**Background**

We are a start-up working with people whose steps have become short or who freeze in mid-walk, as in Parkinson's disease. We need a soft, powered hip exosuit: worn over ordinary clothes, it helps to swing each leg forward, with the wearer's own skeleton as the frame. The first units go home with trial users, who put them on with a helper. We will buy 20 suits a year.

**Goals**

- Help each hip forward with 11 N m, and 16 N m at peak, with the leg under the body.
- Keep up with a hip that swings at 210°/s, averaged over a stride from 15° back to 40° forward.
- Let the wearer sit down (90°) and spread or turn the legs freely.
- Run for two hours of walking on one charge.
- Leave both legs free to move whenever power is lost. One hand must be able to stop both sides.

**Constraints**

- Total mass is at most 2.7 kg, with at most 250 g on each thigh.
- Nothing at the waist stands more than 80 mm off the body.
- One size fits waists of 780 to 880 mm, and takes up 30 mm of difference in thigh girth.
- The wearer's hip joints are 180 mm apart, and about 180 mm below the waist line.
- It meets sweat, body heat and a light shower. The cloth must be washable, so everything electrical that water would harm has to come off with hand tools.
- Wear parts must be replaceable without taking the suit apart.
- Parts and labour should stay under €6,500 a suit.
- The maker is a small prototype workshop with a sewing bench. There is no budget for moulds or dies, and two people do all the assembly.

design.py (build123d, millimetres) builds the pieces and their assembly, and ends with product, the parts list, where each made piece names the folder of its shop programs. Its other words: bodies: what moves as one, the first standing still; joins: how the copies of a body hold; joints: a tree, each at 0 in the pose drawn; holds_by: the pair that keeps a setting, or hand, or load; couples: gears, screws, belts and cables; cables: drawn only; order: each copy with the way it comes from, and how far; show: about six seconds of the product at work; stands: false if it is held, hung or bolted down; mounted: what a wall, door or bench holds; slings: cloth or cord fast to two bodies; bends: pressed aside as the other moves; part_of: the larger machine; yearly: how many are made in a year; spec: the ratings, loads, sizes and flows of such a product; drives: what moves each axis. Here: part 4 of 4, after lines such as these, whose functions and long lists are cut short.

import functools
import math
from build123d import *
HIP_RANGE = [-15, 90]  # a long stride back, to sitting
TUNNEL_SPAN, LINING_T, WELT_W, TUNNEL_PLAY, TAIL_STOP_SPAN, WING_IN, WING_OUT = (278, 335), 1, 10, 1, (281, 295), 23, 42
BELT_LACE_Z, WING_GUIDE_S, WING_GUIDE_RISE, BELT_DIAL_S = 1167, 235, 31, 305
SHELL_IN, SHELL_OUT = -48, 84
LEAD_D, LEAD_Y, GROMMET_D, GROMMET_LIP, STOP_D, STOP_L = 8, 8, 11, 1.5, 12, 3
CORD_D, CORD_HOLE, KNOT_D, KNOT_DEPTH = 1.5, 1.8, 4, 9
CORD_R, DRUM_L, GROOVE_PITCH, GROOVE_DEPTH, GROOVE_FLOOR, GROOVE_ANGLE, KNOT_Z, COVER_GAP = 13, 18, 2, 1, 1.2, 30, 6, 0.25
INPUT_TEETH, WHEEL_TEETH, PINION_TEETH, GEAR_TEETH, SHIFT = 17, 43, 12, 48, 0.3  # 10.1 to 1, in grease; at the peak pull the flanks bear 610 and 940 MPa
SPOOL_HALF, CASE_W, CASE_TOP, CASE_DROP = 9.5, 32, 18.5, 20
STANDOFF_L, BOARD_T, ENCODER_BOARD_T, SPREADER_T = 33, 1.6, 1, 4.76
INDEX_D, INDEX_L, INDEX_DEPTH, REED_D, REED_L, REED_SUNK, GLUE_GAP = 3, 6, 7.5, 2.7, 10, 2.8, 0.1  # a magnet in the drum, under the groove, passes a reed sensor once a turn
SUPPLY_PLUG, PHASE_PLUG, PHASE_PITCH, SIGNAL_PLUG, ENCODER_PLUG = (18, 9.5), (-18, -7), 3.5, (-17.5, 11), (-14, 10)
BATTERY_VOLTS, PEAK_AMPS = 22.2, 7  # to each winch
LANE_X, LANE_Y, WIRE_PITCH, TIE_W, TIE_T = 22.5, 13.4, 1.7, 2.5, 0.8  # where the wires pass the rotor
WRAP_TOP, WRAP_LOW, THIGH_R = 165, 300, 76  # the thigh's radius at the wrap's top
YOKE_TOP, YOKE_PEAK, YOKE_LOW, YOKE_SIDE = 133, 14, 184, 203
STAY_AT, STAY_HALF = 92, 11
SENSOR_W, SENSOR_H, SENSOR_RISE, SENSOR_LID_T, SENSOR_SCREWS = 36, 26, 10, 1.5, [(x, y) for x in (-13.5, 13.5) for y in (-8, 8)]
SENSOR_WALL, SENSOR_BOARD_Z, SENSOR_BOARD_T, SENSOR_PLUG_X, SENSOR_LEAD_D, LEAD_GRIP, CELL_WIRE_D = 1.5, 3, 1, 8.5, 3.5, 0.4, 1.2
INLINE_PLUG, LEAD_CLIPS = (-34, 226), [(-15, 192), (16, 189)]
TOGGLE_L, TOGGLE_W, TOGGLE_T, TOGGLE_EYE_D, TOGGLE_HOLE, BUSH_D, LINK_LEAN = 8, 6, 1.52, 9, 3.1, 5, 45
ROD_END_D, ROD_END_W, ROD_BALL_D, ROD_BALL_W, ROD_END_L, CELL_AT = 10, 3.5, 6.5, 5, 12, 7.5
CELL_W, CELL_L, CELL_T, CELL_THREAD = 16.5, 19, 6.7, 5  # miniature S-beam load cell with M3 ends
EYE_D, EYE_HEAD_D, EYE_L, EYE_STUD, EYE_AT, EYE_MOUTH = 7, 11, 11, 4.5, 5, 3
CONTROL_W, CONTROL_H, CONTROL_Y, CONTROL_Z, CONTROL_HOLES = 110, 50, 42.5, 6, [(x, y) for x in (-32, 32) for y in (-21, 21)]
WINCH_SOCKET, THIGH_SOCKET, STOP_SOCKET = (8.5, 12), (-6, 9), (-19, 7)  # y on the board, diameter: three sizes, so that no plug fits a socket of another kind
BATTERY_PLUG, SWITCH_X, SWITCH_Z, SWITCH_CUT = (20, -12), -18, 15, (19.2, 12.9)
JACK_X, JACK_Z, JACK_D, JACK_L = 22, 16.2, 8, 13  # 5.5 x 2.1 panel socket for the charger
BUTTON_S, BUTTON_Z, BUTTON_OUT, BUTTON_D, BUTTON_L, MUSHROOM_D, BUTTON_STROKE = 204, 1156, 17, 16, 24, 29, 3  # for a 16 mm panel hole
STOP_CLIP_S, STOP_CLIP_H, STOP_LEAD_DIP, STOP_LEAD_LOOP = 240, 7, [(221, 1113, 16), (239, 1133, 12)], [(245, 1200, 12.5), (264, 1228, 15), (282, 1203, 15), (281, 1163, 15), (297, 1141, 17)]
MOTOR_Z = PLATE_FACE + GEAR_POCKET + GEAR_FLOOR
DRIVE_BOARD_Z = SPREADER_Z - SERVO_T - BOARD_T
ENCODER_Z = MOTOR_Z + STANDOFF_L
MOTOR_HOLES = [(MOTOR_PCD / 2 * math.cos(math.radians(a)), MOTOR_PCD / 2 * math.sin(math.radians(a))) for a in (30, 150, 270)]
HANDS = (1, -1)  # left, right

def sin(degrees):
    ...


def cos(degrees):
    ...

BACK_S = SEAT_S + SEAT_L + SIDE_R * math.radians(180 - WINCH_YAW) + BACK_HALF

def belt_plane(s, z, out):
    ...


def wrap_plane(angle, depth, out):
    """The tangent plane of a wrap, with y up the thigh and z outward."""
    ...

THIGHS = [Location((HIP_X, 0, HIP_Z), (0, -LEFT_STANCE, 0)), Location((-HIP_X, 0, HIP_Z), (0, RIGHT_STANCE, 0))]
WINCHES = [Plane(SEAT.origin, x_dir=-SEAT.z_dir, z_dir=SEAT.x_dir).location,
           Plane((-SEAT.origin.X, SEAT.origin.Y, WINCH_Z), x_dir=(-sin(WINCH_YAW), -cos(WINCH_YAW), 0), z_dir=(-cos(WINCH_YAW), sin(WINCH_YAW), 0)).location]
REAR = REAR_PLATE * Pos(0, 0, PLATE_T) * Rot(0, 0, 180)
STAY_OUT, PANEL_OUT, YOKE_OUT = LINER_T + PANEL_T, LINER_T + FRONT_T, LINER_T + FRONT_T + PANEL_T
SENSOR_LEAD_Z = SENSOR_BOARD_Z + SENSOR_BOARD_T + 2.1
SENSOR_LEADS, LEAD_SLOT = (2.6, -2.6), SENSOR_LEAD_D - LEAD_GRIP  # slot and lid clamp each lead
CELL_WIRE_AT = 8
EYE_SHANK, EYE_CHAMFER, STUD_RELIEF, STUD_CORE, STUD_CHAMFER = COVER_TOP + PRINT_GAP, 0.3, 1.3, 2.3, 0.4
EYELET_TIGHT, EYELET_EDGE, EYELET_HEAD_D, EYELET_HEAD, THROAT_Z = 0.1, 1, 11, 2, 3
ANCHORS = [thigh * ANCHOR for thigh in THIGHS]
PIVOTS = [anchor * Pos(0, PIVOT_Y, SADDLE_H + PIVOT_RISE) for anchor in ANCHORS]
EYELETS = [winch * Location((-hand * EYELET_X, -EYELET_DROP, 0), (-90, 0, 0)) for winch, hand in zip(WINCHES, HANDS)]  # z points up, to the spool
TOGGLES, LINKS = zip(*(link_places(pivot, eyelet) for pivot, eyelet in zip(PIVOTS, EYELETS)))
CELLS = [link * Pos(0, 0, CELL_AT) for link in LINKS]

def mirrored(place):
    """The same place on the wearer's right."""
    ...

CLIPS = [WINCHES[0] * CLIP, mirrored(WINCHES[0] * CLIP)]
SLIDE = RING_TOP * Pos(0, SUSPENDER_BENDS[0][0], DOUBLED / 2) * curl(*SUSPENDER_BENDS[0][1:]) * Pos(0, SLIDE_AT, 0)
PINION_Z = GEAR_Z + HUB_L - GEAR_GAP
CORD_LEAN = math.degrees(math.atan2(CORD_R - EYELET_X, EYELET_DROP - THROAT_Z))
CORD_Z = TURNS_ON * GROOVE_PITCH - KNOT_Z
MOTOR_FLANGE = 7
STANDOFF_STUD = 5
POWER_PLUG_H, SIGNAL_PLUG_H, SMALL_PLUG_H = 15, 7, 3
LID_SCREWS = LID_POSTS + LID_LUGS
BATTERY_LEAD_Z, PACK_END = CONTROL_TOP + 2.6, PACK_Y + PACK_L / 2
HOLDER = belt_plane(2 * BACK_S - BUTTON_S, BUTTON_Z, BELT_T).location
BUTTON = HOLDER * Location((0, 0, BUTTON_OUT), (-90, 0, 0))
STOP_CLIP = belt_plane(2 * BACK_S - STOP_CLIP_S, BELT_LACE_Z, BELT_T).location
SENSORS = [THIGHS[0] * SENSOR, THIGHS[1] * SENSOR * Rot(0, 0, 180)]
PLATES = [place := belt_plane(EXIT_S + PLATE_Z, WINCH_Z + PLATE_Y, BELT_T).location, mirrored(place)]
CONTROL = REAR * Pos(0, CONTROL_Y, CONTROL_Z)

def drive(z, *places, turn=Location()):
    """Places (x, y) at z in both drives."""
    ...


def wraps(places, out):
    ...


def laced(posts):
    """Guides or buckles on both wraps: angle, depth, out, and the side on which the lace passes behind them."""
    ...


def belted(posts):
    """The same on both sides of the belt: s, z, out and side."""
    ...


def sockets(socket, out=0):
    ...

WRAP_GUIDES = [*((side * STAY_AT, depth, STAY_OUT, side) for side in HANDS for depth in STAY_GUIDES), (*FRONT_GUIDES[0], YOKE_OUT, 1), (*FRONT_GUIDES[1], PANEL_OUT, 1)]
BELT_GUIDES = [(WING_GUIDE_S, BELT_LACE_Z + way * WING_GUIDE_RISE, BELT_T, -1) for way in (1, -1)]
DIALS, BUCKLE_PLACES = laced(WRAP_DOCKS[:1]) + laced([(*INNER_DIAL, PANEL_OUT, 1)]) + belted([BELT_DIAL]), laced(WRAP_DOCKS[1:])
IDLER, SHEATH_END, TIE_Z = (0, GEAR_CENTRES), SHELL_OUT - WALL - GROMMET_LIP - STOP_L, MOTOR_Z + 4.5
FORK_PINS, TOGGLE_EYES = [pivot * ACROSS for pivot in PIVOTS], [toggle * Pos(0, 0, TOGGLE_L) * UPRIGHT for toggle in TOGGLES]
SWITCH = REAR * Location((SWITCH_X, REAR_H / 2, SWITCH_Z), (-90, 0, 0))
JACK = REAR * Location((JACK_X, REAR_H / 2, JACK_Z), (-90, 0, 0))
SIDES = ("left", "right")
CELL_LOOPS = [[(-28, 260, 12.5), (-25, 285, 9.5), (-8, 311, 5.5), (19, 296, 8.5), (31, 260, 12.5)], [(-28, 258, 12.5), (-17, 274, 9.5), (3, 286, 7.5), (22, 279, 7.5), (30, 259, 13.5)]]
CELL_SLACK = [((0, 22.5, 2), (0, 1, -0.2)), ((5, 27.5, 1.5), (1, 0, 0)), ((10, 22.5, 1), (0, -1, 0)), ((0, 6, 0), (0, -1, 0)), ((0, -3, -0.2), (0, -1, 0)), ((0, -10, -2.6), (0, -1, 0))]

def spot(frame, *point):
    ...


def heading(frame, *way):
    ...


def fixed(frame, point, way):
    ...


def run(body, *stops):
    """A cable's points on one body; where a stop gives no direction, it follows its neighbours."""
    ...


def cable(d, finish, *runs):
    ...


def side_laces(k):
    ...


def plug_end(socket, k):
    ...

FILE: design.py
def side_cables(k):
    winch, hand, thigh, leg = WINCHES[k], HANDS[k], THIGHS[k], f"{SIDES[k]} thigh"
    on_wrap = lambda angle, depth, out: (thigh * wrap_plane(hand * angle, depth, out).location).position
    on_trunk = lambda x, y, z: Vector(hand * x, y, z)
    inward, lane, plug_top, bend = (0, 0, -1), LANE_X, DRIVE_BOARD_Z + BOARD_T + POWER_PLUG_H, 4.8
    inline, reed_end = wraps([INLINE_PLUG], PANEL_OUT + 3.5)[k], CASE_TOP - REED_SUNK + REED_L
    signal_end = lambda y: fixed(winch, (SIGNAL_PLUG[0], SIGNAL_PLUG[1] + y, DRIVE_BOARD_Z + BOARD_T + SIGNAL_PLUG_H), inward)
    sensor_end = lambda y, way: [fixed(SENSORS[k], (x, hand * y, SENSOR_LEAD_Z), (way, 0, 0)) for x in (SENSOR_PLUG_X + 2.5, SENSOR_W / 2 + 1)][::way]
    link = f"{SIDES[k]} link"
    return [
        cable(CORD_D, "white plastic", run(f"{SIDES[k]} spool", fixed(winch, (-hand * CORD_R * cos(CORD_LEAN), -CORD_R * sin(CORD_LEAN), hand * CORD_Z), (hand * sin(CORD_LEAN), -cos(CORD_LEAN), 0))),
              run("trunk", (spot(EYELETS[k], 0, 0, THROAT_Z), heading(CELLS[k], *inward))), run(link, fixed(CELLS[k], (0, 0, CELL_L + EYE_L), inward))),
        cable(LEAD_D, "black rubber", run("trunk", fixed(winch, (0, LEAD_Y, SHEATH_END), (0, 0, 1)), fixed(winch, (0, LEAD_Y, SHELL_OUT + 1), (0, 0, 1)),
                                          (on_trunk(204, -43, 1119), on_trunk(0, 0.25, -1)), (on_trunk(181, -20, 1089), on_trunk(-0.65, 0.76, 0)), on_trunk(169, 20, 1094), on_trunk(141, 70, 1105), plug_end(WINCH_SOCKET, k))),
        *(cable(1.6, colour, run("trunk", fixed(winch, (0, LEAD_Y + WIRE_PITCH * n, SHEATH_END), inward), fixed(winch, (bend, LEAD_Y + WIRE_PITCH * n, SHEATH_END - bend), (1, 0, 0)),
                                 fixed(winch, (lane - bend, LANE_Y + WIRE_PITCH * n, SHEATH_END - bend), (1, 0, 0)), *(fixed(winch, (lane, LANE_Y + WIRE_PITCH * n, z), inward) for z in (SHEATH_END - 2 * bend, 6)),
                                 fixed(winch, (SUPPLY_PLUG[0], SUPPLY_PLUG[1] + 4 * n, plug_top), inward)))
          for n, colour in ((-1, "red rubber"), (0, "black rubber"), (1, "grey rubber"))),
        *(cable(1.5, colour, run("trunk", fixed(winch, (-math.sqrt(17 ** 2 - y ** 2), y, MOTOR_Z + 3.5), (-1, 0, 0)), fixed(winch, (5 - lane, y, MOTOR_Z + 3.5), (-1, 0, 0)), fixed(winch, (-lane, y, MOTOR_Z - 1.5), inward),
                                 fixed(winch, (-lane, y, 6), inward), fixed(winch, (PHASE_PLUG[0], PHASE_PLUG[1] + PHASE_PITCH * n, plug_top), inward)))
          for n, y, colour in ((1, -10.2, "blue rubber"), (0, -11.8, "white rubber"), (-1, -13.4, "red rubber"))),
        cable(1.6, "grey rubber", run("trunk", fixed(winch, (ENCODER_PLUG[0] - 2.5, ENCODER_PLUG[1], ENCODER_Z + ENCODER_BOARD_T + 1.8), (-1, 0, 0)), fixed(winch, (-lane, ENCODER_PLUG[1] + 1, ENCODER_Z - 2.6), inward),
                                      *(fixed(winch, (-lane, LANE_Y - WIRE_PITCH, z), inward) for z in (MOTOR_Z + 8, 6)), signal_end(-1.25))),
        cable(CELL_WIRE_D, "black rubber", run("trunk", fixed(winch, (0, reed_end, 0), (0, 1, 0)), fixed(winch, (-3.6, reed_end + 3.6, 0), (-1, 0, 0)), spot(winch, -13, 25.5, -3),
                                               fixed(winch, (-18, 17.5, -13), (-0.1, -0.45, -1)), signal_end(3.75))),
        cable(SENSOR_LEAD_D, "black rubber", run(leg, *sensor_end(SENSOR_LEADS[0], 1), on_wrap(27, 227, 14.5), on_wrap(35, 211, 15.5), on_wrap(56, 205, 15.5), on_wrap(72, 190, 14),
                                                 (on_wrap(80, 160, 11), on_trunk((-0.14, 0.08)[k], 0.75, 0.65))),
              run("trunk", (on_trunk(158, 29, 1088), on_trunk(-0.36, -0.2, 0.91)), on_trunk(149, 36, 1114), on_trunk(128, 69, 1121), plug_end(THIGH_SOCKET, k))),
        cable(SENSOR_LEAD_D, "black rubber", run(leg, fixed(inline, (0, -14, 0), (0, -1, 0)), *(on_wrap(*place) for place in CELL_LOOPS[k]), *sensor_end(SENSOR_LEADS[1], -1))),
        cable(CELL_WIRE_D, "black rubber", run(link, fixed(CELLS[k], (0, CELL_T / 2, CELL_WIRE_AT), (0, 1, 0))),
              run(leg, *(fixed(ANCHORS[k], *stop) for stop in CELL_SLACK), (on_wrap(0, YOKE_LOW, 4.2), heading(ANCHORS[k], 0, -1, 0)), on_wrap(-0.6, 190, 6.1), on_wrap(-5, 194, 6.5),
                  fixed(wraps(LEAD_CLIPS[:1], PANEL_OUT)[k], (0, 0, 1.5), (-hand, 0, 0)), on_wrap(-28, 198, 6), fixed(inline, (0, 14, 0), (0, -1, 0)))),
        *side_laces(k),
    ]


def on_right_hip(places):
    return [belt_plane(2 * BACK_S - s, z, out).origin for s, z, out in places]


SWITCH_PADS = [(SWITCH_X + x, 8.2) for x in (-3.5, 3.5)]
CHARGE_PADS = [(JACK_X + x, 9.5) for x in (-1.5, 1.5)]
REAR_CABLES = [*(cable(2, colour, run("trunk", fixed(REAR, (x - 22, PACK_END, z), (0, 1, 0)), *(fixed(REAR, (x + along, PACK_END + 6.5, z), (1, 0, 0)) for along in (-15.5, BATTERY_PLUG[0] - 7.5)),
                                      fixed(REAR, (BATTERY_PLUG[0] + x, CONTROL_Y + BATTERY_PLUG[1] - 10, BATTERY_LEAD_Z), (0, 1, 0))))
                 for x, z, colour in ((-2.5, BATTERY_LEAD_Z + 1.2, "black rubber"), (2.5, BATTERY_LEAD_Z - 1.2, "red rubber"))),
               *(cable(1.2, "red rubber", run("trunk", fixed(SWITCH, (x - SWITCH_X, 0, -17.1), (0, 0, -1)), fixed(CONTROL, (x, y, BOARD_T), (0, 0, -1)))) for x, y in SWITCH_PADS),
               *(cable(1.5, colour, run("trunk", fixed(JACK, (x - JACK_X, 0, -JACK_L), (0, 0, -1)), fixed(CONTROL, (x, y, BOARD_T), (0, 0, -1)))) for (x, y), colour in zip(CHARGE_PADS, ("red rubber", "black rubber"))),
               cable(SENSOR_LEAD_D, "black rubber", run("trunk", fixed(BUTTON, (0, 0, -BUTTON_L), (0, 0, -1)), *on_right_hip(STOP_LEAD_DIP), *(fixed(STOP_CLIP, (0, y, STOP_CLIP_H / 2), (0, 1, 0)) for y in (-5, 5)),
                                                        *on_right_hip(STOP_LEAD_LOOP), plug_end(STOP_SOCKET, 0)))]


# ======== The product

def made(name, material, finish):
    return {name: {"folder": name.lower().replace(" ", "_"), "material": material, "finish": finish}}


def bought(what, *names, **more):
    return {name: {"bought": what, **more} for name in names}


def prop(finish, grams, *names, material="PS", unit="dressed display mannequin"):
    return bought(unit, *names, prop=True, finish=finish, material=material, grams=grams)


def thread(male, start, end, place=(0, 0), d=3, pitch=0.5):
    return {"male": male, "d": d, "pitch": pitch, "from": [*place, start], "to": [*place, end]}


CLOTH, BINDING, NYLON, SHELL, SHIRT, LEGGINGS, SKIN = "#1c1c1e fabric", "#141416 fabric", "#232325 plastic", "#343231 plastic", "#77767a fabric", "#5f5e6a fabric", "#f4f4f2 paint"
MOTOR = "brushless outrunner motor, 45 flat, 24 V 70 W, 128 mN m, 6100 rpm, 28 N radial at 10 mm from its face, with a seat for an encoder magnet"
PUCK_DIAL, BUCKLE = "lace dial with ratchet, 30 mm, that lifts off its magnetic sew-on dock", "magnetic lace buckle, 26 mm: sew-on dock and lift-off puck"
ROD_END, STOP_BUTTON = "miniature rod end, 3 mm ball, M3 male, 600 N", "emergency stop button, 16 mm, latching, turn to release, two opening gold contacts, IP65, with lead"
PIECES = {
    **prop(SHIRT, 600, "Mannequin waist"), **prop(SHIRT, 2400, "Mannequin torso"), **prop(SKIN, 150, "Mannequin neck", "Mannequin left ankle", "Mannequin right ankle"), **prop(SHIRT, 200, "Shirt sleeve"), **prop(SKIN, 450, "Mannequin left arm", "Mannequin right arm"),
    **prop(SHIRT, 150, "Shirt tail", material="fabric"), **prop(LEGGINGS, 100, "Leggings seat", material="fabric"), **prop(LEGGINGS, 900, "Mannequin thigh"),
    **prop(LEGGINGS, 500, "Mannequin left shank", "Mannequin right shank"), **prop("#174a8c fabric", 150, "Shoe"), **prop("white plastic", 100, "Sole"),
    **made("Left wing", "fabric", CLOTH), **made("Right wing", "fabric", CLOTH), **made("Belt back", "fabric", CLOTH), **made("Hook tape", "fabric", CLOTH), **made("Loop tape", "fabric", CLOTH),
    **made("Left binding", "fabric", BINDING), **made("Right binding", "fabric", BINDING), **made("Back binding", "fabric", BINDING), **made("Hip pad", "foam", "black foam"),
    **made("Tunnel lining", "fabric", CLOTH), **made("Tunnel welt", "fabric", BINDING), **made("Tail stop", "leather", "black leather"),
    **made("Belt plate", "PA12", SHELL), **made("Damper", "silicone", "black rubber"),
    **made("Left rear shell", "PA12", SHELL), **made("Left front shell", "PA12", SHELL), **made("Right rear shell", "PA12", SHELL), **made("Right front shell", "PA12", SHELL),
    **made("Front strap", "fabric", CLOTH), **made("Strap patch", "fabric", CLOTH),
    **made("Bearing plate", "aluminium 6061-T6", "aluminium"), **made("Spool case", "aluminium 6061-T6", "aluminium"), **made("Gear case", "aluminium 6061-T6", "aluminium"),
    **made("Spool", "aluminium 7075-T6", "aluminium"), **made("Left spool cover", "PA12", SHELL), **made("Right spool cover", "PA12", SHELL), **made("Eyelet", "stainless steel 303", "stainless steel"),
    **made("Spool gear", "alloy steel 42CrMo4", "steel"), **made("Idler shaft", "alloy steel 42CrMo4", "steel"), **made("Idler wheel", "alloy steel 42CrMo4", "steel"), **made("Input gear", "alloy steel 42CrMo4", "steel"),
    **made("Encoder board", "FR4", "green plastic"), **made("Drive board", "FR4", "green plastic"), **made("Heat spreader", "aluminium 6061-T6", "aluminium"), **made("Magnet carrier", "aluminium 6061-T6", "aluminium"),
    **made("Sleeve front", "fabric", "#292834 fabric"), **made("Sleeve back", "fabric", "#292834 fabric"),
    **made("Leather tab", "leather", "#cf8a54 leather"), **made("Tab core", "leather", "#cf8a54 leather"), **made("Left suspender", "fabric", CLOTH), **made("Right suspender", "fabric", CLOTH),
    **made("Junction patch", "leather", "#cf8a54 leather"), **made("Back strap", "fabric", CLOTH),
    **made("Mesh liner", "fabric", "#161618 fabric"), **made("Wrap back", "fabric", CLOTH), **made("Wrap front", "fabric", CLOTH), **made("Buckle strap", "fabric", CLOTH),
    **made("Yoke", "fabric", "#262625 fabric"), **made("Lace stay", "fabric", CLOTH), **made("Lace guide", "PA12", NYLON),
    **made("Anchor saddle", "PA12", "#0e1012 plastic"), **made("Anchor", "aluminium 6061-T6", "#39444e anodised aluminium"), **made("Load cell cover", "PA12", "#3d3f42 plastic"), **made("Cord eye", "stainless steel 303", "stainless steel"),
    **made("Toggle", "stainless steel 304", "stainless steel"), **made("Cord buffer", "rubber NBR", "black rubber"),
    **made("Sensor case", "PA12", "#3a3d3f plastic"), **made("Sensor lid", "PA12", SHELL), **made("Sensor board", "FR4", "green plastic"),
    **made("Rear plate", "PA12", SHELL), **made("Rear case", "PA12", SHELL), **made("Rear lid", "PA12", SHELL), **made("Controller board", "FR4", "green plastic"), **made("Battery cushion", "foam", "black foam"),
    **made("Lid gasket", "foam", "black foam"), **made("Left socket seal", "silicone", "black rubber"), **made("Right socket seal", "silicone", "black rubber"), **made("Stop holder", "PA12", "#e0b414 plastic"),
    # The screws of winch and anchor, and the cord eye, go in with medium threadlocker.
    **bought("ISO10642 M3x8", "Mount screw", "Rear screw"), **bought("ISO10642 M3x10", "Motor screw", "Spreader screw"), **bought("ISO10642 M3x12", "Frame screw", "Gear case screw"),
    **bought("ISO4762 M3x6", "Encoder screw"), **bought("ISO4762 M3x8", "Shell screw", "End screw", "Cover screw"), **bought("ISO4762 M3x25", "Spool case screw"), **bought("ISO4762 M2x16", "Servo screw"),
    **bought("ISO4762 M2x10", "Sensor screw", finish="stainless steel"), **bought("ISO7380 M3x6", "Board screw", finish="stainless steel"), **bought("ISO7380 M3x8", "Anchor screw", "Strap screw", "Lid screw", finish="stainless steel"),
    **bought("slotted spring pin 2 x 12", "Gear pin", finish="blackened steel", material="steel", grams=0.2), **bought("ISO7089 M3", "Strap washer", finish="stainless steel"), **bought("ISO4035 M3", "Rod end nut", finish="stainless steel"),
    **bought("ISO2338 3x10", "Spool case dowel", "Gear case dowel"), **bought("RIVET 3x6", "Tab rivet", finish="blackened steel"), **bought("RIVET 3x8", "Toggle rivet", finish="stainless steel"),
    **bought("clevis pin 3 x 14, with a head and a groove for a DIN 6799 clip", "Fork pin", finish="stainless steel", material="stainless steel", grams=0.9), **bought("DIN6799 2.3", "Fork pin clip", finish="stainless steel"),
    **bought("oiled sintered bronze bush 3 x 5 x 6", "Toggle bush", finish="bronze", material="sintered bronze", grams=0.5),
    **bought("INSERT M3x4", "Mount insert", "End insert", "Shell insert", "Strap insert", "Rear insert", "Lid insert", "Board insert"), **bought("INSERT M3x5", "Anchor insert"), **bought("INSERT M2x3", "Sensor insert"),
    **bought("BEARING 688", "Spool bearing outer", "Spool bearing inner"), **bought("BEARING 684", "Idler bearing outer", "Idler bearing inner"),
    **bought("MAGNET 6x2.5", "Encoder magnet"),  # magnetised across
    **bought("MAGNET 3x6", "Index magnet"), **bought("cylindrical reed sensor 2.7 x 10, closing, with a twin lead", "Index sensor", finish="black plastic", material="PA6", grams=0.2),
    **bought(ROD_END, "Rod end", finish="stainless steel", material="steel", grams=1.9, threads=[thread(True, ROD_END_D / 2, ROD_END_L)]), **bought(ROD_END, "Rod end ball", finish="stainless steel", material="steel", grams=0.8),
    **bought(MOTOR, "Motor stator", finish="copper", material="steel", grams=82, threads=[thread(False, 0, MOTOR_FLANGE - 1, place) for place in MOTOR_HOLES]),
    **bought(MOTOR, "Motor rotor", finish="blackened steel", material="steel", grams=59),
    **bought(f"hex standoff M3 x {STANDOFF_L}, male and female", "Standoff", finish="aluminium", material="aluminium", grams=1.7, threads=[thread(True, 0, -STANDOFF_STUD), thread(False, STANDOFF_L, STANDOFF_L - 7)]),
    **bought("miniature servo drive module, 60 V, 3 A continuous and 7 A peak, CAN", "Servo drive", finish="#1d3d2a plastic", material="aluminium", grams=19),
    **bought("braided polyethylene cord 1.5 mm, 2.5 kN", "Cord winding", finish="white plastic", material="HDPE", grams=0.3, flexible=True),
    **bought("grommet for an 8 mm lead", "Grommet", finish="black rubber", material="rubber EPDM", grams=0.6), **bought("crimp collar for an 8 mm lead", "Lead stop", finish="aluminium", material="aluminium", grams=0.5),
    **bought("cable tie, nylon band 2.5 x 100", "Cable tie", finish="black plastic", material="PA6", grams=0.1, flexible=True),
    **bought("XT30 (2+2) connector, mated, 15 A", "Supply plug", finish="black plastic", material="PA6", grams=2.5), **bought("MR30 connector, mated, 15 A", "Phase plug", finish="yellow plastic", material="PA6", grams=2.5),
    **bought("JST GH connector, 8 pins, mated", "Signal plug", finish="white plastic", material="PA6", grams=0.5), **bought("JST SH connector, 6 pins, mated", "Encoder plug", finish="white plastic", material="PA6", grams=0.2),
    **bought("JST SH connector, 8 pins, mated", "Sensor plug", finish="white plastic", material="PA6", grams=0.3), **bought("XT30 connector, mated, 15 A", "Battery plug", finish="yellow plastic", material="PA6", grams=2.5),
    **bought("keyed push-pull socket, size 1, 4 pins, 10 A, right angle", "Winch socket", finish="chrome", material="brass", grams=12), **bought("keyed push-pull plug, size 1, 4 pins, 10 A", "Winch plug", finish="chrome", material="brass", grams=14),
    **bought("keyed push-pull socket, size 0, 4 pins, right angle", "Thigh socket", finish="chrome", material="brass", grams=7), **bought("keyed push-pull plug, size 0, 4 pins", "Thigh plug", finish="chrome", material="brass", grams=7),
    **bought("push-pull socket with two keys, size 00, 4 pins, right angle", "Stop socket", finish="chrome", material="brass", grams=4), **bought("push-pull plug with two keys, size 00, 4 pins", "Stop plug", finish="chrome", material="brass", grams=4),
    **bought("watertight push-pull cable connector, size 00, 4 pins, mated, IP68", "Load cell plug", finish="chrome", material="brass", grams=5), **bought("sew-on lead clip", "Lead clip", finish="#b8bcc0 plastic", material="PA6", grams=0.2),
    **bought(STOP_BUTTON, "Stop button", finish="black plastic", material="PA6", grams=11, threads=[thread(True, 0, -9, d=BUTTON_D, pitch=1)]), **bought(STOP_BUTTON, "Stop mushroom", finish="red plastic", material="PA6", grams=5),
    **bought("sew-on clip for a 3.5 mm lead", "Stop lead clip", finish="black plastic", material="PA6", grams=0.5),
    **bought("ring nut M16 x 1", "Stop nut", finish="black plastic", material="PA6", grams=0.5, threads=[thread(False, 0, -4, d=BUTTON_D, pitch=1)]),
    **bought("SWITCH rocker", "Power switch", finish="black plastic"), **bought("JACK 5.5x2.1", "Charge socket"), **bought("ISO4035 M8x1", "Socket nut"),
    **bought("lithium-ion battery pack, 6 x 21700 staggered, 22.2 V 5 Ah 15 A, with protection and thermistor", "Battery", finish="blue plastic", material="steel", grams=443),
    **bought("miniature S-beam load cell, 220 N, M3", "Load cell", finish="aluminium", material="aluminium", grams=9, threads=[thread(False, 0, CELL_THREAD), thread(False, CELL_L, CELL_L - CELL_THREAD)]),
    **bought(PUCK_DIAL, "Dial dock", finish=NYLON, material="PA6", grams=4), **bought(PUCK_DIAL, "Dial puck", finish=NYLON, material="PA6", grams=6), **bought(PUCK_DIAL, "Puck knob", finish="#17191b plastic", material="PA6", grams=5),
    **bought(BUCKLE, "Buckle dock", finish=NYLON, material="PA6", grams=4), **bought(BUCKLE, "Buckle puck", finish=NYLON, material="PA6", grams=5),
    **bought("suspender clip on a welded wire ring, 50 mm", "Suspender clip", "Clip ring", finish="blackened steel", material="steel", grams=8), **bought("welded rectangular wire ring, 50 mm", "Suspender ring", finish="blackened steel", material="steel", grams=7),
    **bought("two-bar slide, 50 mm", "Length slide", finish=NYLON, material="acetal (POM)", grams=3),
}
PIECES["Cord eye"]["threads"] = [thread(True, -STUD_RELIEF, -EYE_STUD)]


def of(k, name, count=1):
    """The copies of a piece on one side."""
    return [f"{name}-{k * count + n + 1}" for n in range(count)]


def each(k, *names):
    return [f"{name}-{k + 1}" for name in names]


def pair(k, name):
    """The two copies on one side of a piece that is listed by place first: the inner or upper one, then the other."""
    return [f"{name}-{k + 1}", f"{name}-{k + 3}"]


def wrap_guides(k):
    return of(k, "Lace guide", len(WRAP_GUIDES))


def belt_guides(k):
    return [f"Lace guide-{2 * len(WRAP_GUIDES) + k * len(BELT_GUIDES) + n + 1}" for n in range(len(BELT_GUIDES))]


def dial_names(k, n):
    """Knob, puck and dock of a dial on one side: the wrap's outer one, its inner one, or the belt's."""
    return [f"{name}-{2 * n + k + 1}" for name in ("Puck knob", "Dial puck", "Dial dock")]


def shell_names(k):
    return [f"{SIDES[k].title()} {half} shell-1" for half in ("rear", "front")]


def side_bodies(k):
    side = SIDES[k]
    return {
        f"{side} thigh": [*each(k, "Mannequin thigh", "Shoe", "Sole", "Mesh liner", "Wrap back", "Wrap front", "Buckle strap", "Yoke", "Anchor saddle", "Anchor", "Fork pin", "Fork pin clip",
                                "Sensor case", "Sensor board", "Sensor plug", "Sensor lid", "Load cell plug"), f"Mannequin {side} shank-1", f"Mannequin {side} ankle-1", *wrap_guides(k), *dial_names(k, 0)[1:], *dial_names(k, 1)[1:],
                          *(copy for name, count in (("Lace stay", 2), ("Buckle dock", 2), ("Buckle puck", 2), ("Anchor insert", 2), ("Anchor screw", 2), ("Lead clip", 2), ("Sensor insert", 4), ("Sensor screw", 4)) for copy in of(k, name, count))],
        f"{side} toggle": each(k, "Toggle", "Toggle bush", "Toggle rivet", "Rod end ball"),
        f"{side} link": each(k, "Rod end", "Rod end nut", "Load cell", "Load cell cover", "Cord eye", "Cord buffer"),
        f"{side} spool": [*each(k, "Spool", "Cord winding", "Spool gear", "Gear pin", "Index magnet"), *pair(k, "Spool bearing inner")],
        f"{side} idler": [*each(k, "Idler shaft", "Idler wheel"), *pair(k, "Idler bearing inner")],
        f"{side} rotor": each(k, "Motor rotor", "Input gear", "Magnet carrier", "Encoder magnet"),
        f"{side} outer dial": dial_names(k, 0)[:1], f"{side} inner dial": dial_names(k, 1)[:1], f"{side} belt dial": dial_names(k, 2)[:1],
    }


def side_joins(k):
    def join(how, a, *others):
        named = lambda name: name if name[-1].isdigit() else f"{name}-{k + 1}"
        return [[named(other), named(a), how] for other in others]

    rear, front = shell_names(k)
    suspender, wing, binding, cover = (f"{SIDES[k].title()} {name}-1" for name in ("suspender", "wing", "binding", "spool cover"))
    guides, stays = wrap_guides(k), of(k, "Lace stay", 2)
    return [
        *join("sew", wing, binding, "Belt plate", "Hip pad", *belt_guides(k)), *join("sew", "Belt back-1", dial_names(k, 2)[2]), *join("clamp", "Mannequin waist-1", wing),
        *(seam for cloth in ("Belt back-1", "Tunnel lining") for seam in join("sew", cloth, *pair(k, "Tunnel welt"), *pair(k, "Tail stop"))),
        *join("press", rear, *of(k, "Mount insert", 4), "End insert"), *join("press", front, *of(k, "Shell insert", 2), *of(k, "Strap insert", 2)),
        *join("press", cover, "Eyelet"), *join("press", "Spool case", *of(k, "Spool case dowel", 2)), *join("press", "Bearing plate", pair(k, "Spool bearing outer")[1], pair(k, "Idler bearing outer")[0]),
        *join("press", "Gear case", *of(k, "Gear case dowel", 2)), *join("press", "Spool", *pair(k, "Spool bearing inner")), *join("tie", "Spool", "Cord winding"),
        *join("press", "Idler shaft", "Idler wheel", *pair(k, "Idler bearing inner")), *join("glue", "Motor rotor", "Input gear", "Magnet carrier"),
        *join("glue", "Magnet carrier", "Encoder magnet"), *join("glue", "Spool", "Index magnet"), *join("glue", "Spool case", "Index sensor"), *join("glue", "Cord eye", "Cord buffer"),
        *join("press", "Spool", "Gear pin"), *join("press", "Spool gear", "Gear pin"), *([tie, post, "tie"] for tie, post in zip(pair(k, "Cable tie"), of(k, "Standoff", 2))),
        *join("solder", "Encoder board", "Encoder plug"), *join("solder", "Drive board", "Servo drive", "Supply plug", "Phase plug", "Signal plug"), *join("solder", "Sensor board", "Sensor plug"),
        *join("solder", "Controller board-1", "Winch socket", "Thigh socket"), *join("press", "Winch socket", "Winch plug"), *join("press", "Thigh socket", "Thigh plug"),  # the plugs latch, and let go when their sleeve is pulled
        *join("sew", "Sleeve front", "Sleeve back"), *join("clamp", cover, "Sleeve front", "Sleeve back"), *join("clamp", "Load cell cover", "Sleeve front", "Sleeve back"),
        *join("sew", "Front strap", *of(k, "Strap patch", 2)), *join("clamp", "Front strap", "Suspender clip"), *join("linked", "Suspender clip", "Clip ring"), *join("tie", "Leather tab", "Clip ring", "Suspender ring"), *join("sew", "Leather tab", "Tab core"),
        *join("tie", suspender, "Suspender ring"), *join("sew", suspender, "Length slide", "Junction patch-1"),
        *join("clamp", "Mannequin thigh", "Wrap back", "Mesh liner"), *join("sew", "Wrap back", *stays), *join("sew", "Mesh liner", "Wrap front", "Anchor saddle"), *join("sew", "Buckle strap", *of(k, "Buckle puck", 2)),
        *join("sew", "Yoke", "Wrap front", "Anchor saddle", "Dial dock", guides[6]), *join("sew", stays[0], *guides[:3]), *join("sew", stays[1], *guides[3:6]),
        *join("sew", "Wrap front", dial_names(k, 1)[2], "Sensor case", guides[7], *of(k, "Buckle dock", 2), *of(k, "Lead clip", 2)),
        *join("clamp", "Fork pin", "Fork pin clip"), *join("glue", "Toggle", "Toggle bush"), *join("press", "Anchor saddle", *of(k, "Anchor insert", 2)), *join("press", "Sensor case", *of(k, "Sensor insert", 4)),
    ]


def hinge(name, on, place, **more):
    return {"name": name, "type": "hinge", "on": on, "moves": name, "at": list(place.position), "axis": list(heading(place, 0, 0, 1)), **more}


def side_joints(k):
    side = SIDES[k]
    return [{"name": f"{side} hip", "type": "hinge", "on": "trunk", "moves": f"{side} thigh", "at": list(THIGHS[k].position), "axis": [-1, 0, 0], "range": HIP_RANGE, "hosted": True},
            hinge(f"{side} spool", "trunk", drive(0)[k]), hinge(f"{side} idler", "trunk", drive(PINION_Z, IDLER)[k]), hinge(f"{side} rotor", "trunk", drive(MOTOR_Z)[k]),
            hinge(f"{side} toggle", f"{side} thigh", FORK_PINS[k], range=[math.floor(link_swing(k, HIP_RANGE[0])), math.ceil(link_swing(k, HIP_RANGE[1]))], holds_by="load"),
            hinge(f"{side} link", f"{side} toggle", TOGGLE_EYES[k], range=[round(way * LINK_LEAN - link_lean(k, 0)) for way in (-1, 1)], slack=True, holds_by="load"),
            *(hinge(f"{side} {which} dial", on, DIALS[2 * n + k], holds_by=dial_names(k, n)[:2]) for n, (which, on) in enumerate((("outer", f"{side} thigh"), ("inner", f"{side} thigh"), ("belt", "trunk"))))]


def cord_way(k, flexion):
    """From the fork's pin to the eyelet, as the thigh sees it."""
    hip = THIGHS[k].position
    return (spot(EYELETS[k], 0, 0, THROAT_Z) - hip).rotate(Axis.X, flexion) + hip - PIVOTS[k].position


def link_swing(k, flexion):
    tilt = lambda way: math.degrees(math.atan2(way.dot(heading(PIVOTS[k], 0, 0, 1)), way.dot(heading(PIVOTS[k], 0, 1, 0))))
    return round(tilt(cord_way(k, flexion)) - tilt(cord_way(k, 0)), 1)


def link_lean(k, flexion):
    """How far the cord draws the rod end sideways in the toggle."""
    way, pin = cord_way(k, flexion), heading(PIVOTS[k], 1, 0, 0)
    return math.degrees(math.atan2(way.dot(pin), way.cross(pin).length - TOGGLE_L))


def leg_pose(k, flexion):
    side = SIDES[k]
    return {f"{side} hip": flexion, f"{side} toggle": link_swing(k, flexion), f"{side} link": round(link_lean(k, flexion) - link_lean(k, 0), 1)}


def lever(start, end):
    """The cord's mean arm about the hip between two angles."""
    return (cord_way(0, start).length - cord_way(0, end).length) / math.radians(end - start)


STRIDE, STAIRS = (40, HIP_RANGE[0]), 60
# The pull lasts a third of each stride. With the rotor's starts and stops that is 2.9 A rms, and 5 W lost in the motor; the motor pays the cord out again ahead of the leg.
# The servo drive cannot give more than 7 A, which is 185 N in the cord: less than the load cell's rating, whatever the controller asks.
# The input gear runs on the motor's own two bearings, 7.5 from its face. It bears 39 N at the rated pull, and 27 N as the cubic mean of a stride.
RATED_PULL, PEAK_PULL, CORD_SPEED = 110, 150, 470  # 157 and 214 mN m at the motor, with 90% through the gears; the speed is that at the rated pull on a flat battery, 550 on a half-full one


def side_couples(k):
    side = SIDES[k]
    return [{"follows": f"{side} spool", "drive": f"{side} hip", "ratio": round(-HANDS[k] * lever(*HIP_RANGE) / CORD_R, 1), "cable": True},
            {"follows": f"{side} idler", "drive": f"{side} spool", "ratio": -GEAR_TEETH / PINION_TEETH, "between": each(k, "Idler shaft", "Spool gear")},
            {"follows": f"{side} rotor", "drive": f"{side} idler", "ratio": -WHEEL_TEETH / INPUT_TEETH, "between": each(k, "Input gear", "Idler wheel")}]


def put(names, frame=None, way=(0, 0, 1), travel=30):
    names = [names] if isinstance(names, str) else list(names)
    return {"put": names, "from": [round(v, 6) for v in heading(frame, *way)], "travel": travel} if frame is not None else {"put": names}


def laid(names, how="wound"):
    return {"put": [names] if isinstance(names, str) else list(names), "in_place": how}


def group(name, *steps):
    return {"group": name, "steps": list(steps)}

def winch_steps(k):
    n, winch, hand = k + 1, WINCHES[k], HANDS[k]
    outboard, inboard = (lambda names, travel=30: put(names, winch, (0, 0, 1), travel)), (lambda names, travel=30: put(names, winch, (0, 0, -1), travel))
    behind, ahead = (lambda names, travel=40: put(names, winch, (hand, 0, 0), travel)), (lambda names, travel=40: put(names, winch, (-hand, 0, 0), travel))
    above, below = (lambda names: put(names, winch, (0, 1, 0))), (lambda names: put(names, winch, (0, -1, 0), 40))
    bearing = lambda kind, m: [pair(k, f"{kind} bearing {ring}")[m] for ring in ("outer", "inner")]
    rear, front = shell_names(k)
    return [
        group(f"motor {n}", put(each(k, "Motor stator", "Motor rotor")), inboard(f"Input gear-{n}"), outboard(f"Magnet carrier-{n}"), outboard(f"Encoder magnet-{n}")),
        group(f"encoder {n}", put(f"Encoder board-{n}"), outboard(f"Encoder plug-{n}")),
        group(f"gear case {n}", put(f"Gear case-{n}"), inboard(of(k, "Gear case dowel", 2)), outboard(f"@motor {n}"), inboard(of(k, "Motor screw", 3)),
              outboard(of(k, "Standoff", 2), 40), outboard(f"@encoder {n}"), outboard(of(k, "Encoder screw", 2))),
        # The idler's outboard bearing and the spool's rear one are pressed on by their inner rings, while the shaft stands on the anvil.
        group(f"idler {n}", put(f"Idler shaft-{n}"), outboard(f"Idler wheel-{n}"), outboard(bearing("Idler", 1))),
        group(f"spool {n}", put(f"Spool-{n}"), inboard(bearing("Spool", 0)), above(f"Index magnet-{n}")),
        group(f"spool case {n}", put(f"Spool case-{n}"), outboard(of(k, "Spool case dowel", 2)), above(f"Index sensor-{n}")),
        group(f"spool cover {n}", put(f"{SIDES[k].title()} spool cover-1"), below(f"Eyelet-{n}")),
        group(f"driver {n}", put(f"Drive board-{n}"), outboard(f"Servo drive-{n}"), outboard(each(k, "Supply plug", "Phase plug", "Signal plug"))),
        group(f"drive {n}", put(f"Bearing plate-{n}"), inboard(bearing("Spool", 1)), outboard(bearing("Idler", 0)), inboard(f"@spool {n}"), outboard(f"Spool gear-{n}"), above(f"Gear pin-{n}"),
              outboard(f"@idler {n}"), outboard(f"@gear case {n}"), inboard(of(k, "Gear case screw", 2)), inboard(f"@spool case {n}", 40), inboard(of(k, "Spool case screw", 2), 45),
              inboard(f"Heat spreader-{n}"), inboard(of(k, "Spreader screw", 2)), inboard(f"@driver {n}"), inboard(of(k, "Servo screw", 2)), laid(pair(k, "Cable tie"), "tied")),
        group(f"front shell {n}", put(front), behind(of(k, "Shell insert", 2)), ahead(of(k, "Strap insert", 2))),
        group(f"winch {n}", put(rear), behind(of(k, "Mount insert", 4)), ahead(f"End insert-{n}"), ahead(f"@drive {n}", 60), behind(of(k, "Frame screw", 2)), ahead(f"Grommet-{n}"), ahead(f"Lead stop-{n}"), ahead(f"@front shell {n}"),
              behind(of(k, "Shell screw", 2)), ahead(f"End screw-{n}"), ahead(f"Front strap-{n}"), ahead(of(k, "Strap patch", 2)), ahead(of(k, "Strap washer", 2)), ahead(of(k, "Strap screw", 2)),
              # The cord is knotted into the drum through the open collar and wound on; its tail goes through the eyelet before the cover goes in.
              laid(f"Cord winding-{n}"), below(f"@spool cover {n}"), below(of(k, "Cover screw", 2))),
    ]


def wrap_steps(k):
    n, anchor, sensor = k + 1, ANCHORS[k], SENSORS[k]
    sewn = [*zip(wrap_guides(k), laced(WRAP_GUIDES)[len(WRAP_GUIDES) * k:]), *zip(zip(of(k, "Buckle dock", 2), of(k, "Buckle puck", 2)), BUCKLE_PLACES[2 * k:]), *zip(of(k, "Lead clip", 2), wraps(LEAD_CLIPS, 0)[2 * k:]),
            *((dial_names(k, m), DIALS[2 * m + k]) for m in (0, 1))]
    return [
        group(f"toggle {n}", put(f"Toggle-{n}"), put(f"Toggle bush-{n}", TOGGLES[k]), put(each(k, "Rod end", "Rod end ball"), TOGGLES[k]), put(f"Toggle rivet-{n}", TOGGLE_EYES[k])),
        group(f"load cell {n}", put(f"Anchor-{n}"), put(f"@toggle {n}", anchor), put(f"Fork pin-{n}", FORK_PINS[k]), put(f"Fork pin clip-{n}", anchor),
              *(put(name, CELLS[k]) for name in each(k, "Rod end nut", "Load cell", "Load cell cover", "Cord eye", "Cord buffer"))),
        group(f"sensor {n}", put(f"Sensor board-{n}"), put(f"Sensor plug-{n}", sensor)),
        group(f"wrap {n}", put(f"Mesh liner-{n}"), *(put(name, anchor) for name in each(k, "Wrap front", "Anchor saddle", "Yoke", "Sensor case")), laid(f"Wrap back-{n}"),
              *(put(stay, wraps([(side * STAY_AT, WRAP_TOP)], 0)[k]) for stay, side in zip(of(k, "Lace stay", 2), HANDS)), *(put(names, place) for names, place in sewn), laid(f"Buckle strap-{n}", "threaded"),
              put(of(k, "Anchor insert", 2), anchor), put(f"@load cell {n}", anchor), put(of(k, "Anchor screw", 2), anchor),
              put(of(k, "Sensor insert", 4), sensor), put(f"@sensor {n}", sensor), put(f"Sensor lid-{n}", sensor), put(of(k, "Sensor screw", 4), sensor), put(f"Load cell plug-{n}", wraps([INLINE_PLUG], 0)[k])),
    ]


def suspender_steps(k):
    n = k + 1
    return [put(each(k, "Suspender clip", "Clip ring"), CLIPS[k], (0, 1, 0)), put(f"Tab core-{n}", CLIPS[k]), put(f"Suspender ring-{n}", CLIPS[k]), laid(f"Leather tab-{n}"), put(f"Tab rivet-{n}", CLIPS[k])]


def wing_steps(k):
    side, plate = SIDES[k].title(), PLATES[k]
    return [put(f"{side} wing-1"), laid(f"{side} binding-1"), laid(("Hook tape-1", "Loop tape-1")[k]), put(f"Belt plate-{k + 1}", plate), put(f"Hip pad-{k + 1}", Location(), travel=140),
            *(put(guide, place) for guide, place in zip(belt_guides(k), belted(BELT_GUIDES)[2 * k:]))]


def tunnel_steps(k):
    place = belted([(sum(TAIL_STOP_SPAN) / 2, BELT_LACE_Z, 0, 1)])[k]
    return [put(names, place, (0, 0, -1)) for names in (pair(k, "Tunnel welt"), pair(k, "Tail stop"), each(k, "Tunnel lining"))]


def mount_steps(k):
    return [put(f"Damper-{k + 1}", PLATES[k]), put(f"@winch {k + 1}", PLATES[k]), put(of(k, "Mount screw", 4), PLATES[k], (0, 0, -1))]


BELT_STEPS = [
    group("controller", put("Controller board-1"), put([*of(0, "Winch socket", 2), *of(0, "Thigh socket", 2), "Stop socket-1", "Battery plug-1"], REAR),
          *(put(f"{side.title()} socket seal-1", REAR, (hand, 0, 0)) for side, hand in zip(SIDES, HANDS))),
    group("rear lid", put("Rear lid-1"), put(["Battery cushion-1", "Lid gasket-1"], REAR, (0, 0, -1))),
    group("rear case", put("Rear case-1"), put(of(0, "Rear insert", 4), REAR, (0, 0, -1)), put(of(0, "Lid insert", len(LID_SCREWS)) + of(0, "Board insert", 4), REAR), put("@controller", REAR, travel=45), put(of(0, "Board screw", 4), REAR),
          put("Power switch-1", SWITCH), put("Socket nut-1", REAR), put("Charge socket-1", JACK), put("Battery-1", REAR, travel=45), put("@rear lid", REAR), put(of(0, "Lid screw", len(LID_SCREWS)), REAR)),
    group("left wing", *wing_steps(0)),
    group("right wing", *wing_steps(1), put("Stop holder-1", HOLDER), put("Stop lead clip-1", STOP_CLIP)),
    group("belt", put("Belt back-1"), *map(laid, of(0, "Back binding", 2)), put("Back strap-1", REAR, (0, 0, -1)), put("Rear plate-1", REAR),
          *(put(dial_names(k, 2), DIALS[4 + k]) for k in (0, 1)),
          put("@left wing", REAR, (0, 0, -1), 80), put("@right wing", Location(), (-1, -1, 0), 80), *tunnel_steps(0), *tunnel_steps(1),
          put(["Stop button-1", "Stop mushroom-1"], BUTTON, travel=40), put("Stop nut-1", BUTTON, (0, 0, -1)), *mount_steps(0), *mount_steps(1), put("@rear case", REAR), put(of(0, "Rear screw", 4), REAR, (0, 0, -1)),
          *(put([f"Winch plug-{k + 1}", f"Thigh plug-{k + 1}"], sockets(WINCH_SOCKET)[k]) for k in (0, 1)), put("Stop plug-1", sockets(STOP_SOCKET)[0])),
]
HIPS = ["Mannequin waist-1", "Shirt tail-1", "Leggings seat-1", *of(0, "Mannequin thigh", 2)]
CHEST = ["Mannequin torso-1", "Mannequin neck-1", *of(0, "Shirt sleeve", 2)]
DRESSING = [put(HIPS), put("@belt", Location(), travel=130), put(CHEST, Location(), travel=300),
            *(step for k, side in enumerate(SIDES) for step in (put(f"@wrap {k + 1}", THIGHS[k], (0, 0, -1), 250), put(f"Mannequin {side} arm-1", Location(), (HANDS[k], 0, -0.3), 80),
                                                                put([f"Mannequin {side} shank-1", f"Mannequin {side} ankle-1", *each(k, "Shoe", "Sole")], Location(), (0, 0, -1))))]
ORDER = [
    *winch_steps(0), *winch_steps(1), *wrap_steps(0), *wrap_steps(1), *BELT_STEPS,
    *DRESSING,
    # Each sleeve is sewn beforehand, and threaded over its cord; the eye is unscrewed to take the knot.
    *(laid(name, "threaded") for k in (0, 1) for name in each(k, "Sleeve back", "Sleeve front")),
    *suspender_steps(0), *suspender_steps(1),
    *(step for k in (0, 1) for step in (put(f"Length slide-{k + 1}", (SLIDE, mirrored(SLIDE))[k]), laid(f"{SIDES[k].title()} suspender-1", "threaded"))), put("Junction patch-1", REAR),
]

BELT = ["Left wing-1", "Right wing-1"]

product = {
    "name": "Soft hip flexion exosuit",
    "yearly": 20,
    "part_of": "wearer",
    "stands": False,
    "mounted": BELT,
    "pieces": PIECES,
    "bodies": {"trunk": BELT, "stop": ["Stop mushroom-1"], **side_bodies(0), **side_bodies(1)},
    "joins": [["Hook tape-1", "Left wing-1", "sew"], *([name, "Right wing-1", "sew"] for name in ("Loop tape-1", "Stop holder-1", "Stop lead clip-1")),
              *([name, "Belt back-1", "sew"] for name in (*of(0, "Back binding", 2), "Rear plate-1", "Back strap-1")), ["Back strap-1", "Junction patch-1", "sew"],
              *([insert, "Rear case-1", "press"] for insert in of(0, "Rear insert", 4) + of(0, "Lid insert", len(LID_SCREWS)) + of(0, "Board insert", 4)), ["Power switch-1", "Rear case-1", "snap"],
              *([name, "Controller board-1", "solder"] for name in ("Battery plug-1", "Stop socket-1")), ["Stop plug-1", "Stop socket-1", "press"],
              *([name, "Rear lid-1", "glue"] for name in ("Battery cushion-1", "Lid gasket-1")), *side_joins(0), *side_joins(1)],
    "joints": [*side_joints(0), *side_joints(1), {"name": "stop", "type": "slide", "on": "trunk", "moves": "stop", "at": list(BUTTON.position), "axis": [0, 0, -1], "range": [0, BUTTON_STROKE], "holds_by": ["Stop mushroom-1", "Stop button-1"]}],
    "couples": side_couples(0) + side_couples(1),
    "drives": [{"joint": f"{side} hip", "by": each(k, "Motor stator", "Motor rotor"), "rated": RATED_PULL * lever(-1, 1) // 1000, "peak": PEAK_PULL * lever(-1, 1) // 1000,
                "speed": math.degrees(CORD_SPEED / lever(*STRIDE)) // 10 * 10, "brake": False} for k, side in enumerate(SIDES)],
    "slings": [[name, "trunk", f"{side} {part}"] for k, side in enumerate(SIDES) for part, names in (("link", each(k, "Sleeve front", "Sleeve back")), ("thigh", ("Shirt tail-1", "Leggings seat-1"))) for name in names],
    "bends": [[half, other] for k in (0, 1) for half in each(k, "Sleeve front", "Sleeve back") for other in each(k, "Mannequin thigh", "Mesh liner", "Anchor saddle")],  # the rising thigh lifts the limp sleeve
    # Rails. 22.2 V: the battery, by its two wires to the controller, through the 15 A fuse and two transistors in series, of which the first starts softly; 7 A peak to each winch.
    # The stop button: by its own lead to the controller. Each of its two contacts holds one of those transistors on, so pressing it or pulling its plug cuts both drives, and the spools run free.
    # A latch keeps the second transistor off until the suit is switched off and on again with the stop released. The controller reads both contacts, and the voltage behind each transistor.
    # The power switch: by two wires; it carries only the 0.2 A of the controller, which must be running, and have tried each transistor alone, to arm them.
    # 25.2 V, 2 A: the charger, by the charge socket's two wires, a blocking diode and the same fuse.
    # 5 V, 0.5 A: the controller's converter, to both thigh boards. 3.3 V: a regulator on each board. 5 V, 0.1 A: each servo drive, to its encoder.
    # Each motor: its servo drive, by three phase wires, 7 A peak. Each encoder and index sensor: its servo drive, by the grey cable and the black twin lead. Each servo drive: supply and CAN in the 8 mm lead. There is no brake.
    # Each load cell: the amplifier on its thigh board, through the inline plug. Each thigh board with its inertial sensor: 5 V and CAN in the thin lead down the thigh.
    "cables": side_cables(0) + side_cables(1) + REAR_CABLES,
    "order": ORDER,
    "show": [{"move": {**leg_pose(0, left), **leg_pose(1, right)}, "seconds": 1.2} for left, right in (STRIDE, STRIDE[::-1], STRIDE, STRIDE[::-1], (0, 0))],
    "spec": {"grams": 2500, "volts": BATTERY_VOLTS, "watts": 51, "run_hours": 2,  # power and hours are estimates
             "loads": [load for k in (0, 1) for load in ({"on": f"Cord eye-{k + 1}", "newtons": PEAK_PULL, "way": list(heading(CELLS[k], 0, 0, 1)), "at": list(spot(CELLS[k], 0, 0, CELL_L + EYE_AT))},
                                                         {"on": f"Fork pin-{k + 1}", "newtons": PEAK_PULL, "way": list(cord_way(k, STAIRS).normalized()), "at": list(PIVOTS[k].position)})]},
}
